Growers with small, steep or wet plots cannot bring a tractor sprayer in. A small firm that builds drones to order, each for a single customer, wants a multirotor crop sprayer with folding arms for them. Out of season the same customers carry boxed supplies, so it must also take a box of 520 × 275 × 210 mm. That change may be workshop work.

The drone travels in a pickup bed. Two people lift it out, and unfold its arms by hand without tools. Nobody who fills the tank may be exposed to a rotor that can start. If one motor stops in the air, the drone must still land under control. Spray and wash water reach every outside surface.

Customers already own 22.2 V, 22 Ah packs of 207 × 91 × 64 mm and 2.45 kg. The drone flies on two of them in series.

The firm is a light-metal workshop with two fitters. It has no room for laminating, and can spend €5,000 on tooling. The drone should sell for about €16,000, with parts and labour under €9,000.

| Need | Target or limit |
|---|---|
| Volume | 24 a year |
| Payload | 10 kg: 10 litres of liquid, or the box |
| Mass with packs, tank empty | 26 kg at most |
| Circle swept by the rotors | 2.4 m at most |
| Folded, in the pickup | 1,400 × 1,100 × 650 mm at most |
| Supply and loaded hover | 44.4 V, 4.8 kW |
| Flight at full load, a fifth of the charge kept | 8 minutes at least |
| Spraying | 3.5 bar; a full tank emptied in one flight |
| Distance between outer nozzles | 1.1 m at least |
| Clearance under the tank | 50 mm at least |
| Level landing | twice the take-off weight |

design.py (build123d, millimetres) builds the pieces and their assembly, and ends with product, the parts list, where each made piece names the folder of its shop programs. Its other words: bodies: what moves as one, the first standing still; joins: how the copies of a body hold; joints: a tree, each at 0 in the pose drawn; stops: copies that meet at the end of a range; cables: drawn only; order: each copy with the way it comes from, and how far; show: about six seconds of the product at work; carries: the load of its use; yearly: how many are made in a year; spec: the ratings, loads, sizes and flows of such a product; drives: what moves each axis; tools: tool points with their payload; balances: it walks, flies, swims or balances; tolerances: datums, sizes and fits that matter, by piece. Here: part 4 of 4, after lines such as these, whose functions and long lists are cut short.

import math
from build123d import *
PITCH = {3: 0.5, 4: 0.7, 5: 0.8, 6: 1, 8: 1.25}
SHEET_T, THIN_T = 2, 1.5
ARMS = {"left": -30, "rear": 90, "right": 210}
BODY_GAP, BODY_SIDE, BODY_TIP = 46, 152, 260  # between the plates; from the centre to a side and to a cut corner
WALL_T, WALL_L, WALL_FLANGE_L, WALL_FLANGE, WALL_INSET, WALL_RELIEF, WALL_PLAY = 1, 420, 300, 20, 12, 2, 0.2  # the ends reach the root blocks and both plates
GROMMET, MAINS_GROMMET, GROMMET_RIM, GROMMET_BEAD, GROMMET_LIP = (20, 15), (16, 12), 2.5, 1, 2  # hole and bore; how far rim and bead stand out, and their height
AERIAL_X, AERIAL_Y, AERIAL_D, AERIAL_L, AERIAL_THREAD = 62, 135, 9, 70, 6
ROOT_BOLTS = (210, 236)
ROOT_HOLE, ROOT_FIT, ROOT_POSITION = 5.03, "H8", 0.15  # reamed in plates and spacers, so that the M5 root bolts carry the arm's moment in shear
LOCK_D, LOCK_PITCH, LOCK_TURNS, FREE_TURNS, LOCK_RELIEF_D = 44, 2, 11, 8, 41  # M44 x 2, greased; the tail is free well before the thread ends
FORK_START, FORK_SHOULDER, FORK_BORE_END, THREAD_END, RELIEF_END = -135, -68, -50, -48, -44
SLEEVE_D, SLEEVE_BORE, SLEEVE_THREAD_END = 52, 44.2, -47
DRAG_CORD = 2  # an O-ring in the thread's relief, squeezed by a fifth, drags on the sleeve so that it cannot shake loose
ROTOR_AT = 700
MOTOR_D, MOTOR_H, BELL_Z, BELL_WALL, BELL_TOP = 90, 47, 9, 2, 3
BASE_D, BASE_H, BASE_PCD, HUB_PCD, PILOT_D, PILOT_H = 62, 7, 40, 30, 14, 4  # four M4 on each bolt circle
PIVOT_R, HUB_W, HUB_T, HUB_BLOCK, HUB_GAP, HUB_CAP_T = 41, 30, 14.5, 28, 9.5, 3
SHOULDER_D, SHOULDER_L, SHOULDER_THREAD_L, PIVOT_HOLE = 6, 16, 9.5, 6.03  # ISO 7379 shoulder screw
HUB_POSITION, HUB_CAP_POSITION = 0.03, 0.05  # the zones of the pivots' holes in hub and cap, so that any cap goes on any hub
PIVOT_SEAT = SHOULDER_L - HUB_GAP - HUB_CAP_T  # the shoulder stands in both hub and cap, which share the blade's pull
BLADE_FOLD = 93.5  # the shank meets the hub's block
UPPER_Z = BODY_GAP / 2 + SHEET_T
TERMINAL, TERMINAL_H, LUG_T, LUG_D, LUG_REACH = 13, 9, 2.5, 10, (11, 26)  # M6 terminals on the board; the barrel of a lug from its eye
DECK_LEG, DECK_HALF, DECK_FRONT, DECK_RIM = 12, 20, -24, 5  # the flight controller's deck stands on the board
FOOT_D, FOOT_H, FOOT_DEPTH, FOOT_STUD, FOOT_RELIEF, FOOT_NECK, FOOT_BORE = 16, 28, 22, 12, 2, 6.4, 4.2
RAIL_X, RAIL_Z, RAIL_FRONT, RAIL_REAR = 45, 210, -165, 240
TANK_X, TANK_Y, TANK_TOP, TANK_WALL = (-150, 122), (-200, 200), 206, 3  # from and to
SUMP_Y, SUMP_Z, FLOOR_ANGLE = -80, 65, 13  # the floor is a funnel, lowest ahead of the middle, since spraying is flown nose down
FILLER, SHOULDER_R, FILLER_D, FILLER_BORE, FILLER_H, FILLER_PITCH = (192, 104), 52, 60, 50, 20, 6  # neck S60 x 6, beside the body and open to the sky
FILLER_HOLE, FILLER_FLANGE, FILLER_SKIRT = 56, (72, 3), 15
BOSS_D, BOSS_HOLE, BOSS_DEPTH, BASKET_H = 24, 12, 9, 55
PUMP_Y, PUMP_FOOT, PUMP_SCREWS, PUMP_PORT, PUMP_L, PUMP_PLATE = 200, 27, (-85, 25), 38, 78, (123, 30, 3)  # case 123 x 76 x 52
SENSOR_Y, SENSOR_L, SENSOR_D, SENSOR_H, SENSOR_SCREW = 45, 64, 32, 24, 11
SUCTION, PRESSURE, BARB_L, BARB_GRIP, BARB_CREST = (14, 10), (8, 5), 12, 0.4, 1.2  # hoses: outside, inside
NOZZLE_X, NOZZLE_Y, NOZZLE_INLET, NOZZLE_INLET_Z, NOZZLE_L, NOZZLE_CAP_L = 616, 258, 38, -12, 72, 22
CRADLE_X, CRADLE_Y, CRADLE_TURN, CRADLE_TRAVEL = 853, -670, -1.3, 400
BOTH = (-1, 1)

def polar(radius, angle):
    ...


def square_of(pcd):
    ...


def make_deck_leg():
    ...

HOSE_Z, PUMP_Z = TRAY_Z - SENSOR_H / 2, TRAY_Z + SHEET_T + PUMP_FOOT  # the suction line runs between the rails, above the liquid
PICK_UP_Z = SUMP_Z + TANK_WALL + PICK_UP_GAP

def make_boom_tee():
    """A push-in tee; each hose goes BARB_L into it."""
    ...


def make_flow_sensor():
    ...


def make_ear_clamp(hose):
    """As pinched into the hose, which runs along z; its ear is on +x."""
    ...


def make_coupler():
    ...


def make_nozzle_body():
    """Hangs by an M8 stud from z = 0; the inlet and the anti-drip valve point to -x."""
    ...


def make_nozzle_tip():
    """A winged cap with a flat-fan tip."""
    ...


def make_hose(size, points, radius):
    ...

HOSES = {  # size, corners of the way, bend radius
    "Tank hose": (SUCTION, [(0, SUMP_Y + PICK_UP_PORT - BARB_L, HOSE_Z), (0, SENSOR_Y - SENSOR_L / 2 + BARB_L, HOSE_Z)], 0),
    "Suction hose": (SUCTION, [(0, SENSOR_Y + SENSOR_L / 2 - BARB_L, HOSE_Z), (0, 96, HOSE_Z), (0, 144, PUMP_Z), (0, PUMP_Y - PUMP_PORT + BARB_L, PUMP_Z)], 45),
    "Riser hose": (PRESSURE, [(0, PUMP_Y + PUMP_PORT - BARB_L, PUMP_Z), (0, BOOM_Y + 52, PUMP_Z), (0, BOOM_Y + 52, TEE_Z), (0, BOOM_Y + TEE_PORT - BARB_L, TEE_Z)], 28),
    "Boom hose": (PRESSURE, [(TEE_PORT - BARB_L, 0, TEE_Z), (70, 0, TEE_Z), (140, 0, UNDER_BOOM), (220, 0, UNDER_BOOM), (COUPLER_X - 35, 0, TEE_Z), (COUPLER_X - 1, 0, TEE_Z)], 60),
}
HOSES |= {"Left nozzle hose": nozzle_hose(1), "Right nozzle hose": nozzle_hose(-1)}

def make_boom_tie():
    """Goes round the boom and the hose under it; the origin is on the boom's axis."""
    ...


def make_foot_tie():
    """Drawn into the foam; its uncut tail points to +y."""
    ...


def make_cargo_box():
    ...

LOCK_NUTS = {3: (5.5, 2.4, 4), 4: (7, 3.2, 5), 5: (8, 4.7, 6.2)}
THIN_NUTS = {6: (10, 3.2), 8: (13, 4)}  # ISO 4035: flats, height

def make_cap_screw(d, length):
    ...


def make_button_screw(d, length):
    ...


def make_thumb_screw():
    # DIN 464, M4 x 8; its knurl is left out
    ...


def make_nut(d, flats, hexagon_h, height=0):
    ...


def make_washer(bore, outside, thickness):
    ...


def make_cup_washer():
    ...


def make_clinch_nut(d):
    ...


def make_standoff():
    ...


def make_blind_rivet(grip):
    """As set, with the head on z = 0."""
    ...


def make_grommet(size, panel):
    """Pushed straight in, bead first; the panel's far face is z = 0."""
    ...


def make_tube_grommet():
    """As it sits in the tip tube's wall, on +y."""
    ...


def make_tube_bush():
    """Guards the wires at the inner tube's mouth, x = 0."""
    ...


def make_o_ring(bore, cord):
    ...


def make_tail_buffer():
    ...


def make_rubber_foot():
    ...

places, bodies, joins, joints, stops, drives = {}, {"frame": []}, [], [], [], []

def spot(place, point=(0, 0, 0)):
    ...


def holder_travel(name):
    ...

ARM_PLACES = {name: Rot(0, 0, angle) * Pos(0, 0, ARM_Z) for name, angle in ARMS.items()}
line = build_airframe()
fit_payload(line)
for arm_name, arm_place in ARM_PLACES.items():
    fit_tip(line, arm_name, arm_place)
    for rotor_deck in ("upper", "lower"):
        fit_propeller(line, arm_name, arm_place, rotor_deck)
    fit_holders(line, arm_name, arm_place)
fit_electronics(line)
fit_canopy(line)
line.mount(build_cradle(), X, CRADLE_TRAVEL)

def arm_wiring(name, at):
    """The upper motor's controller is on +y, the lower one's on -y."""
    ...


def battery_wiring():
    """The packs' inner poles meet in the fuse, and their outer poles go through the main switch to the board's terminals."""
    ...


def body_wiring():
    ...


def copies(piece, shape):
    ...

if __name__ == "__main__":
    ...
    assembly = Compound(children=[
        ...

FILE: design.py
        *copies("Flow sensor", make_flow_sensor()),  # Flow sensor
        *copies("Boom tee", make_boom_tee()),  # Boom tee
        *copies("Hose coupler", make_coupler()),  # Hose coupler
        *copies("Nozzle body", make_nozzle_body()),  # Nozzle body
        *copies("Nozzle tip", make_nozzle_tip()),  # Nozzle tip
        *copies("Ear clamp 14", make_ear_clamp(SUCTION)),  # Ear clamp 14
        *copies("Ear clamp 8", make_ear_clamp(PRESSURE)),  # Ear clamp 8
        *copies("Tank hose", make_hose(*HOSES["Tank hose"])),  # Tank hose
        *copies("Suction hose", make_hose(*HOSES["Suction hose"])),  # Suction hose
        *copies("Riser hose", make_hose(*HOSES["Riser hose"])),  # Riser hose
        *copies("Boom hose", make_hose(*HOSES["Boom hose"])),  # Boom hose
        *copies("Left nozzle hose", make_hose(*HOSES["Left nozzle hose"])),  # Left nozzle hose
        *copies("Right nozzle hose", make_hose(*HOSES["Right nozzle hose"])),  # Right nozzle hose
        *copies("Boom tie", make_boom_tie()),  # Boom tie
        *copies("Foot tie", make_foot_tie()),  # Foot tie
        *copies("Cargo box", make_cargo_box()),  # Cargo box
        *copies("Plate grommet", make_grommet(GROMMET, SHEET_T)),  # Plate grommet
        *copies("Wall grommet", make_grommet(MAINS_GROMMET, WALL_T)),  # Wall grommet
        *copies("Tube grommet", make_tube_grommet()),  # Tube grommet
        *copies("Tube bush", make_tube_bush()),  # Tube bush
        *copies("Drag ring", make_o_ring(LOCK_RELIEF_D, DRAG_CORD)),  # Drag ring
        *copies("Tail buffer", make_tail_buffer()),  # Tail buffer
        *copies("Rubber foot", make_rubber_foot()),  # Rubber foot
        *copies("Cup washer", make_cup_washer()),  # Cup washer
        *copies("Rivet", make_blind_rivet(SHEET_T + THIN_T)),  # Rivet
        *copies("Wall rivet", make_blind_rivet(SHEET_T + WALL_T)),  # Wall rivet
        *copies("Tip rivet", make_blind_rivet(4.2)),  # Tip rivet
        *copies("Hinge rivet", make_blind_rivet(4.7)),  # Hinge rivet
        *copies("Screw M3x6", make_button_screw(3, 6)),  # Screw M3x6
        *copies("Screw M4x8", make_button_screw(4, 8)),  # Screw M4x8
        *copies("Screw M4x40", make_button_screw(4, 40)),  # Screw M4x40
        *copies("Screw M5x35", make_button_screw(5, 35)),  # Screw M5x35
        *copies("Screw M5x40", make_button_screw(5, 40)),  # Screw M5x40
        *copies("Screw M6x8", make_button_screw(6, 8)),  # Screw M6x8
        *copies("Screw M3x12", make_cap_screw(3, 12)),  # Screw M3x12
        *copies("Screw M3x25", make_cap_screw(3, 25)),  # Screw M3x25
        *copies("Screw M4x50", make_cap_screw(4, 50)),  # Screw M4x50
        *copies("Screw M5x60", make_cap_screw(5, 60)),  # Screw M5x60
        *copies("Root bolt", make_cap_screw(5, 60)),  # Root bolt
        *copies("Hub screw", make_button_screw(4, 35)),  # Hub screw
        *copies("Canopy screw", make_cap_screw(4, 12)),  # Canopy screw
        *copies("Screw M3x30", make_cap_screw(3, 30)),  # Screw M3x30
        *copies("Cradle bolt", make_cap_screw(4, 40)),  # Cradle bolt
        *copies("Screw M4x60", make_cap_screw(4, 60)),  # Screw M4x60
        *copies("Thumb screw", make_thumb_screw()),  # Thumb screw
        *copies("Lock nut M3", make_nut(3, *LOCK_NUTS[3])),  # Lock nut M3
        *copies("Lock nut M4", make_nut(4, *LOCK_NUTS[4])),  # Lock nut M4
        *copies("Lock nut M5", make_nut(5, *LOCK_NUTS[5])),  # Lock nut M5
        *copies("Aerial nut", make_nut(6, *THIN_NUTS[6])),  # Aerial nut
        *copies("Thin nut M8", make_nut(8, *THIN_NUTS[8])),  # Thin nut M8
        *copies("Washer M6", make_washer(6.4, 12, 1.6)),  # Washer M6
        *copies("Washer M8", make_washer(8.4, 16, 1.6)),  # Washer M8
        *copies("Clinch nut M3", make_clinch_nut(3)),  # Clinch nut M3
        *copies("Clinch nut M4", make_clinch_nut(4)),  # Clinch nut M4
        *copies("Clinch nut M5", make_clinch_nut(5)),  # Clinch nut M5
        *copies("Standoff", make_standoff()),  # Standoff
        *copies("Deck leg", make_deck_leg()),  # Deck leg
    ])


def made(folder, material, finish, **more):
    return {"folder": folder, "material": material, "finish": finish, **more}


def bought(name, material, finish, grams, **more):
    return {"bought": name, "material": material, "finish": finish, "grams": grams, **more}


def thread(d, start, end, male=False, pitch=None):
    return {"male": male, "d": d, "pitch": pitch or PITCH[d], "from": list(start), "to": list(end)}


def hose_piece(size, grams):
    return bought(f"polyurethane hose {size[0]} x {size[1]}, 8 bar", "TPU", "clear", grams, flexible=True, tube=size[0])


def rivet_piece(length, grip):
    return bought(f"blind rivet 4 x {length}, dome, aluminium, grip {grip}", "aluminium AlMg3.5", "aluminium", 0.8, set=True)


BAR_STOCK, SHEET_STOCK, BRIGHT, BLACK = "aluminium 6061-T6", "aluminium 5052-H32", "aluminium", "#1e1e20 anodised"
MOTOR = "brushless outrunner motor 8120, 100 KV, 12S, 60 A, 15 kgf, with two sealed 6901 bearings and coated windings, core and magnets"
BLACK_STEEL, STAINLESS, FOAM = {"finish": "blackened steel"}, {"finish": "stainless steel"}, "#38383a foam"
ROTORS = [f"{name} {deck}" for name in ARMS for deck in ("upper", "lower")]

product = {
    "name": "Y6 coaxial crop sprayer with folding arms",
    "yearly": 24,
    "pieces": {
        "Top plate": made("top_plate", BAR_STOCK, BLACK),
        "Bottom plate": made("bottom_plate", BAR_STOCK, BLACK),
        "Deck": made("deck", BAR_STOCK, BLACK),
        "Lid": made("lid", SHEET_STOCK, BRIGHT),
        "Lid gasket": made("lid_gasket", "foam", FOAM),
        "Side wall": made("side_wall", SHEET_STOCK, BLACK),
        "Front wall": made("front_wall", SHEET_STOCK, BLACK),
        "Root block": made("root_block", BAR_STOCK, BLACK),
        "Tube clamp": made("tube_clamp", BAR_STOCK, BLACK),
        "Plate spacer": made("plate_spacer", BAR_STOCK, BRIGHT),
        "Canopy": made("canopy", SHEET_STOCK, BRIGHT),
        "Canopy pad": made("canopy_pad", "rubber EPDM", "black rubber"),
        "Inner tube": made("inner_tube", BAR_STOCK, BLACK),
        "Outer tube": made("outer_tube", BAR_STOCK, BLACK),
        "Hinge fork": made("hinge_fork", BAR_STOCK, BLACK, threads=[thread(LOCK_D, (FORK_SHOULDER, 0, 0), (THREAD_END, 0, 0), True, LOCK_PITCH)]),
        "Hinge tongue": made("hinge_tongue", BAR_STOCK, BLACK),
        "Lock sleeve": made("lock_sleeve", BAR_STOCK, BLACK, threads=[thread(LOCK_D, (FORK_SHOULDER, 0, 0), (SLEEVE_THREAD_END, 0, 0), False, LOCK_PITCH)]),
        "Tip tube": made("tip_tube", BAR_STOCK, BRIGHT),
        "Upper channel": made("upper_channel", SHEET_STOCK, BRIGHT),
        "Lower channel": made("lower_channel", SHEET_STOCK, BRIGHT),
        "End cap": made("end_cap", "PA12", "grey plastic"),
        "Upper holder": made("upper_holder", "foam", FOAM),
        "Lower holder": made("lower_holder", "foam", FOAM),
        "Hub": made("hub", BAR_STOCK, BLACK),
        "Hub cap": made("hub_cap", BAR_STOCK, BLACK),
        "Skid": made("skid", BAR_STOCK, BRIGHT),
        "Skid cap": made("skid_cap", SHEET_STOCK, BRIGHT),
        "Bow plate": made("bow_plate", SHEET_STOCK, BRIGHT),
        "Bow back": made("bow_back", SHEET_STOCK, BRIGHT),
        "Bow belly": made("bow_belly", SHEET_STOCK, BRIGHT),
        "Riser bar": made("riser_bar", BAR_STOCK, BRIGHT),
        "Payload rail": made("payload_rail", BAR_STOCK, BRIGHT),
        "Rail sleeve": made("rail_sleeve", BAR_STOCK, BRIGHT),
        "Boom sleeve": made("boom_sleeve", BAR_STOCK, BRIGHT),
        "Payload post": made("payload_post", BAR_STOCK, BRIGHT),
        "Battery tray": made("battery_tray", SHEET_STOCK, BLACK),
        "Battery pad": made("battery_pad", "foam", FOAM),
        "Lip pad": made("lip_pad", "foam", FOAM),
        "Battery saddle": made("battery_saddle", "PA12", "black plastic"),
        "Key saddle": made("key_saddle", "PA12", "black plastic"),
        "Power board": made("power_board", "FR4", "black"),
        "Damper": made("damper", "foam", FOAM),
        "Mast": made("mast", BAR_STOCK, BLACK),
        "Mast foot": made("mast_foot", BAR_STOCK, BLACK, threads=[thread(8, (0, 0, -FOOT_RELIEF), (0, 0, -FOOT_STUD), True)]),
        "Spray boom": made("spray_boom", BAR_STOCK, BRIGHT),
        "Nozzle bracket": made("nozzle_bracket", SHEET_STOCK, BRIGHT),
        "Crossbar": made("crossbar", BAR_STOCK, BRIGHT),
        "Top rail": made("top_rail", BAR_STOCK, BRIGHT),
        "Low rail": made("low_rail", BAR_STOCK, BRIGHT),
        "Upright": made("upright", BAR_STOCK, BRIGHT),
        "Cross rod": made("cross_rod", BAR_STOCK, BRIGHT),
        "Long sleeve": made("long_sleeve", BAR_STOCK, BRIGHT),
        "Short sleeve": made("short_sleeve", BAR_STOCK, BRIGHT),
        "Foot rod": made("foot_rod", "aluminium 7075-T6", BRIGHT),
        "Foot sleeve": made("foot_sleeve", "foam", FOAM),
        "Box pad": made("box_pad", "foam", FOAM),
        "Runner": made("runner", SHEET_STOCK, BRIGHT),
        "Gate": made("gate", SHEET_STOCK, BRIGHT),
        "Tank": made("tank", "HDPE", "#dfe4e6 plastic"),
        "Motor base": bought(MOTOR, "aluminium", BLACK, 80, threads=[thread(4, (*hole, 0), (*hole, BASE_H)) for hole in square_of(BASE_PCD)]),
        "Motor stator": bought(MOTOR, "electrical steel", "steel", 220),
        "Motor winding": bought(MOTOR, "copper", "copper", 120),
        "Motor bell": bought(MOTOR, "aluminium, steel and magnets", BLACK, 195, threads=[thread(4, (*hole, MOTOR_H), (*hole, MOTOR_H - 8.5)) for hole in square_of(HUB_PCD)]),
        "Bearing outer ring": bought(MOTOR, "bearing steel", "steel", 8),
        "Bearing inner ring": bought(MOTOR, "bearing steel", "steel", 4),
        "Motor circlip": bought(MOTOR, "spring steel", "blackened steel", 0.5),
        "Speed controller": bought("brushless speed controller 80 A, 6S to 14S, potted, with MT60 motor socket", "aluminium", BLACK, 95),
        "Motor plug": bought("MT60 connector, three poles, male, 60 A", "pa66 and brass", "#242426 plastic", 4),
        "Upper blade": bought("folding propeller blade 30 x 9, clockwise", "carbon-filled nylon", "#242426 plastic", 62),
        "Lower blade": bought("folding propeller blade 30 x 9, anticlockwise", "carbon-filled nylon", "#242426 plastic", 62),
        "Shoulder screw": bought("shoulder screw 6 x 16, M5, ISO 7379, 12.9", "alloy steel 12.9", "blackened steel", 7.3, threads=[thread(5, (0, 0, -2.4), (0, 0, -SHOULDER_THREAD_L), True)]),
        "Blade washer": bought("plastic washer M6, 6.4 x 12 x 1, thin, nylon", "pa66", "black plastic", 0.1),
        "Spring washer": bought("curved spring washer for M6, DIN 137 A", "spring steel", "blackened steel", 0.3, flexible=True),
        "Hinge pin": {"bought": "ISO2338 6x36"},
        "Hinge bush": bought("wrapped composite bush 6 x 8 x 6", "mild steel strip with sintered bronze and PTFE lining", "tin-plated steel", 1),
        "Disc spring": bought("disc spring DIN 2093 A, 12.5 x 6.2 x 0.7, 660 N", "stainless spring steel 301", "stainless steel", 0.5, flexible=True),
        "Friction washer": bought("bronze thrust washer 6.2 x 12.5 x 1.5", "phosphor bronze", "bronze", 1.2),
        "Clamp dowel": {"bought": "ISO2338 4x6"},
        "Battery": bought("lithium polymer battery 22.2 V 22 Ah, 6S, 25C, with protection circuit and thermistor", "lithium polymer", "dark grey plastic", 2450),
        "Battery strap": bought("hook-and-loop battery strap 20 x 600", "webbing", "black fabric", 14, flexible=True),
        "Plug strap": bought("hook-and-loop cable tie 7 x 200", "webbing", "black fabric", 2, flexible=True),
        "Battery socket": bought("QS12-S anti-spark connector, female, 250 A, 500 A peak", "pa66 and brass", "black plastic", 34),
        "Battery plug": bought("QS12 connector, male, 250 A, 500 A peak", "pa66 and brass", "black plastic", 28),
        "Main fuse": bought("bolt-down fuse 250 A 58 V, slow, in a covered holder", "pa66 and copper", "black plastic", 50),
        "Main switch": bought("solid-state main switch 60 V 250 A, 500 A peak, potted, with precharge, current sensor, input for a diode key, and self-hold above 5 A", "aluminium", BLACK, 150),
        "Board terminal": bought("solder-in power terminal M6, 250 A", "brass", "tin-plated brass", 12, threads=[thread(6, (0, 0, TERMINAL_H), (0, 0, 1))]),
        "Cable lug": bought("tubular cable lug 25 mm2, M6", "copper", "tin-plated copper", 9),
        "Key socket": bought("XT90-S anti-spark connector, female, 90 A", "pa66 and brass", "#e8a010 plastic", 9),
        "Arming key": bought("XT90 key, male, with a diode across its poles", "pa66 and brass", "#e8a010 plastic", 10),
        "Drive socket": bought("XT60PW-F board connector, 60 A", "pa66 and brass", "#e8a010 plastic", 4),
        "Drive plug": bought("XT60 connector, male, 60 A", "pa66 and brass", "#e8a010 plastic", 3.5),
        "Pump socket": bought("XT30PW-F board connector, 15 A", "pa66 and brass", "#e8a010 plastic", 1.5),
        "Pump plug": bought("XT30 connector, male, 15 A", "pa66 and brass", "#e8a010 plastic", 1),
        "Flight controller": bought("flight controller 5 V 3 W, with gyroscopes, accelerometers, barometer and two battery voltage inputs", "aluminium", BLACK, 85),
        "Radio": bought("control and telemetry radio 2.4 GHz, 5 V 1 W", "ABS", "black plastic", 25),
        "Aerial": bought("whip aerial 2.4 GHz, bulkhead mount", "TPE and brass", "black plastic", 8, threads=[thread(AERIAL_THREAD, (0, 0, 0), (0, 0, 8), True)]),
        "Satellite antenna": bought("satellite receiver with compass, 5 V 0.3 W", "ABS", "#2c2c30 plastic", 35),
        "Tank boss": bought("spin-weld boss with a blind M5 brass insert", "HDPE", "#dfe4e6 plastic", 5, threads=[thread(5, (0, 0, 0), (0, 0, -10))]),
        "Vent boss": bought("spin-weld boss with an open M8 brass insert", "HDPE", "#dfe4e6 plastic", 5, threads=[thread(8, (0, 0, 0), (0, 0, TANK_TOP - RAIL_Z - BOSS_DEPTH))]),
        "Filler neck": bought("spin-weld filler neck S60 x 6, 50 mm bore, with a strainer ledge", "HDPE", "#dfe4e6 plastic", 20, threads=[thread(FILLER_D, (0, 0, FILLER_H), (0, 0, FILLER_FLANGE[1]), True, FILLER_PITCH)]),
        "Tank vent": bought("float vent valve M8, with seal", "stainless steel 316", "stainless steel", 9, threads=[thread(8, (0, 0, 0), (0, 0, -12), True)]),
        "Tank grommet": bought("push-in tank grommet, top hat, 20 mm hole, 15 mm bore, 3 mm wall", "rubber FKM", "black rubber", 3, flexible=True),
        "Pick-up": bought("push-in tank elbow with dip tube, 10 mm barb", "PP", "black plastic", 14),
        "Tank cap": bought("canister cap S60 x 6, with seal", "PP", "black plastic", 20, threads=[thread(FILLER_D, (0, 0, -FILLER_SKIRT), (0, 0, 0), False, FILLER_PITCH)]),
        "Strainer": bought("filler basket strainer for a 50 mm neck, 50 mesh", "PP", "black plastic", 10),
        "Pump": bought("self-priming brushless diaphragm pump 44 to 60 V 60 W, 5 L/min, with built-in bypass valve at 3.5 bar, IP67", "PA6-GF30", "black plastic", 388),
        "Flow sensor": bought("turbine flow sensor 5 V, 0.3 to 6 L/min, 10 mm barbs", "acetal (POM)", "black plastic", 25,
                              threads=[thread(3, (side * SENSOR_SCREW, 0, SENSOR_H / 2), (side * SENSOR_SCREW, 0, SENSOR_H / 2 - 6)) for side in BOTH]),
        "Boom tee": bought("push-in tee for 8 mm hose, 10 bar", "PBT", "black plastic", 8),
        "Ear clamp 14": bought("one-ear hose clamp 13.2 to 15.7", "stainless steel 304", "stainless steel", 1.2, flexible=True),
        "Ear clamp 8": bought("one-ear hose clamp 7 to 8.7", "stainless steel 304", "stainless steel", 0.7, flexible=True),
        "Hose coupler": bought("push-in union for 8 mm hose, 10 bar", "PBT", "#2a3cb0 plastic", 5),
        "Nozzle body": bought("spray nozzle body with anti-drip valve, M8 stud", "PA6-GF30", "black plastic", 35,
                              threads=[thread(8, (0, 0, 0), (0, 0, 9), True), thread(14, (0, 0, -NOZZLE_L), (0, 0, -NOZZLE_L - 8), True, 1.5)]),
        "Nozzle tip": bought("flat-fan spray tip 110-015 in its cap", "acetal (POM)", "#159a5c plastic", 6, threads=[thread(14, (0, 0, 0), (0, 0, -8), False, 1.5)]),
        "Tank hose": hose_piece(SUCTION, 8),
        "Suction hose": hose_piece(SUCTION, 11),
        "Riser hose": hose_piece(PRESSURE, 6),
        "Boom hose": hose_piece(PRESSURE, 11),
        "Left nozzle hose": hose_piece(PRESSURE, 10),
        "Right nozzle hose": hose_piece(PRESSURE, 10),
        "Boom tie": bought("cable tie 3.6 x 140, nylon, 180 N", "pa66", "black plastic", 0.5, flexible=True),
        "Foot tie": bought("cable tie 3.6 x 200, nylon, 180 N", "pa66", "black plastic", 1, flexible=True),
        "Cargo box": bought("cardboard box 520 x 275 x 210, wrapped in tape", "card", "#c88a10 plastic", 450, prop=True),
        "Plate grommet": bought("push-in grommet, top hat, 20 mm hole, 15 mm bore, 2 mm panel", "rubber", "black rubber", 2, flexible=True),
        "Wall grommet": bought("push-in grommet, top hat, 16 mm hole, 12 mm bore, 1 mm panel", "rubber", "black rubber", 1, flexible=True),
        "Tube grommet": bought("rubber grommet 25 x 19, 2 mm panel", "rubber", "black rubber", 2.5, flexible=True),
        "Tube bush": bought("ribbed rubber cable bushing for a 36 mm bore", "rubber", "black rubber", 4),
        "Drag ring": {"bought": "ORING 41x2"},
        "Tail buffer": bought("self-adhesive rubber bumper 14 x 16", "rubber", "black rubber", 3),
        "Rubber foot": {"bought": "FOOT 10x3"},
        "Cup washer": bought("cup washer M4, anodised", "aluminium", "#2a3cb0 paint", 1),
        "Rivet": rivet_piece(8, "3 to 5"),
        "Wall rivet": rivet_piece(8, "3 to 5"),
        "Tip rivet": rivet_piece(8, "3 to 5"),
        "Hinge rivet": rivet_piece(8, "3 to 5"),
        "Screw M3x6": {"bought": "ISO7380 M3x6", **BLACK_STEEL},
        "Screw M4x8": {"bought": "ISO7380 M4x8", **BLACK_STEEL},
        "Screw M4x40": {"bought": "ISO7380 M4x40", **BLACK_STEEL},
        "Screw M5x35": {"bought": "ISO7380 M5x35", **BLACK_STEEL},
        "Screw M5x40": {"bought": "ISO7380 M5x40", **BLACK_STEEL},
        "Screw M6x8": {"bought": "ISO7380 M6x8", **STAINLESS},
        "Screw M3x12": {"bought": "ISO4762 M3x12", **STAINLESS},
        "Screw M3x25": {"bought": "ISO4762 M3x25", **STAINLESS},
        "Screw M4x50": {"bought": "ISO4762 M4x50", **STAINLESS},
        "Screw M5x60": {"bought": "ISO4762 M5x60", **STAINLESS},
        "Root bolt": {"bought": "ISO4762 M5x60", **STAINLESS},
        "Hub screw": {"bought": "ISO7380 M4x35", **BLACK_STEEL},
        "Canopy screw": {"bought": "ISO4762 M4x12", **STAINLESS},
        "Screw M3x30": {"bought": "ISO4762 M3x30", **STAINLESS},
        "Cradle bolt": {"bought": "ISO4762 M4x40", **STAINLESS},
        "Screw M4x60": {"bought": "ISO4762 M4x60", **STAINLESS},
        "Thumb screw": bought("knurled thumb screw M4 x 8, with collar, head 16 x 9.5, with a nylon locking patch", "stainless steel 303", "stainless steel", 8.4, threads=[thread(4, (0, 0, 0), (0, 0, -8), True)]),
        "Lock nut M3": {"bought": "ISO10511 M3", **STAINLESS},
        "Lock nut M4": {"bought": "ISO10511 M4", **STAINLESS},
        "Lock nut M5": {"bought": "ISO7040 M5", **STAINLESS},
        "Aerial nut": {"bought": "ISO4035 M6", **STAINLESS},
        "Thin nut M8": {"bought": "ISO4035 M8", **STAINLESS},
        "Washer M6": {"bought": "ISO7089 M6", **STAINLESS},
        "Washer M8": {"bought": "ISO7089 M8", **STAINLESS},
        "Clinch nut M3": {"bought": "CLINCH M3"},
        "Clinch nut M4": {"bought": "CLINCH M4"},
        "Clinch nut M5": {"bought": "CLINCH M5"},
        "Standoff": {"bought": "STANDOFF M3x10"},
        "Deck leg": bought("hexagon standoff M3 x 12, male and female", "brass", "brass", 2.4, threads=[thread(3, (0, 0, 0), (0, 0, -6), True), thread(3, (0, 0, DECK_LEG), (0, 0, DECK_LEG - 6))]),
    },
    "tolerances": {piece: {"features": [{"at": [side * PIVOT_R, 0, z], "position": zone} for side in BOTH]}
                   for piece, z, zone in (("Hub", HUB_T - PIVOT_SEAT / 2, HUB_POSITION), ("Hub cap", HUB_CAP_T / 2, HUB_CAP_POSITION))}
    | {plate: {"features": [{"at": [*polar(station, angle), SHEET_T / 2], "size": ROOT_FIT, "position": ROOT_POSITION} for angle in ARMS.values() for station in ROOT_BOLTS]}
       for plate in ("Top plate", "Bottom plate")}
    | {"Plate spacer": {"features": [{"at": [0, 0, BODY_GAP / 2], "d": ROOT_HOLE, "size": ROOT_FIT}]}},
    "bodies": bodies,
    "joins": joins,
    "joints": joints,
    "stops": stops,
    "drives": drives,
    "tools": [{"on": "Payload rail-1", "at": [0, 0, (TANK_TOP + SUMP_Z) / 2], "payload_kg": 10}],
    "carries": [{"on": ["Tank-1"], "newtons": 100}],
    "balances": True,
    # Main rail: two 6S packs in series, 44.4 V (50.4 V full), 108 A in a loaded hover, 222 A at the drives' rating and 360 A for seconds, through QS12 plugs, the 250 A fuse,
    # 4 AWG silicone leads (51 W a metre at 250 A) and the main switch to the power board's terminals. Pulling either plug isolates the aircraft.
    # Six motors, 18 A hovering and 60 A peak: each has its 80 A controller, fed from an XT60 socket by two 12 AWG wires, with a signal lead from the
    # flight controller, and three phase leads on an MT60 plug.
    # Pump, 1.4 A: its own controller, fed from the XT30 socket through a 5 A fuse, with a signal lead from the flight controller.
    # 5 V rail, 1.5 A, from the board's step-down regulator, which is fed through a 1 A fuse. A four-core lead takes it and the pack voltage to the flight controller, which feeds
    # the radio, the satellite antenna, the flow sensor and the switch's current sensor by their leads, and holds the total under 250 A. Two coaxial leads join the radio to its aerials.
    # Pack watch: a lead from the fuse, with 100 kilohms at that end, gives the flight controller the lower pack's voltage; the rest of the total is the upper pack's.
    # It lands when either is under 21 V.
    # Stop: the arming key stays in for the flight. The main switch turns on only while the key's diode passes its test current one way and not the other. Without the key it
    # drops out once less than 5 A have flowed for 2 s, so that on the ground the drives, the pump and the board are dead; a bad contact there cannot stop a flight. In the air, the transmitter's switch makes the flight controller cut all signals.
    # The small plugs at the ends of the signal leads are left out
    "cables": battery_wiring() + body_wiring() + [wire for name, at in ARM_PLACES.items() for wire in arm_wiring(name, at)],
    "order": line.steps,
    "show": [
        {"move": {"cradle": CRADLE_TRAVEL, **{f"{name} {deck} holder": holder_travel(name) for name in ARMS for deck in ("upper", "lower")}}, "seconds": 0.6},
        {"move": {f"{name} lock": 360 * FREE_TURNS for name in ARMS}, "seconds": 0.4},
        {"move": {f"{name} fold": 90 for name in ARMS}, "seconds": 0.8},
        {"move": {f"{name} fold": 0 for name in ARMS}, "seconds": 0.8},
        {"move": {f"{name} lock": 0 for name in ARMS}, "seconds": 0.4},
        {"move": {f"{rotor} blade {number}": BLADE_FOLD for rotor in ROTORS for number in (1, 2)}, "seconds": 0.7},
        {"move": {f"{rotor} rotor": 1800 for rotor in ROTORS}, "seconds": 2.5, "steady": True},
    ],
    "spec": {
        "grams": 19500 + 2700,  # an estimate: the dry aircraft with its batteries, and the cradle with its empty box
        "volts": 44.4,
        "watts": 4800,  # in a loaded hover
        "loads": [{"on": "Upper channel-1", "newtons": 265, "way": [0, 0, 1], "at": spot(ARM_PLACES["left"], (ROTOR_AT, 0, UPPER_Z))}],  # full thrust of a coaxial pair
        "flows": [{"of": "water", "bar": 0, "in": [0, SUMP_Y, PICK_UP_Z + 2], "out": [0, PUMP_Y - PUMP_PORT + 3, PUMP_Z], "bore": 4}]
        + [{"of": "water", "bar": 3.5, "in": [0, PUMP_Y + PUMP_PORT - 3, PUMP_Z], "out": [side * NOZZLE_X, NOZZLE_Y, RAIL_Z - NOZZLE_L - 12], "bore": 3} for side in BOTH],
    },
}
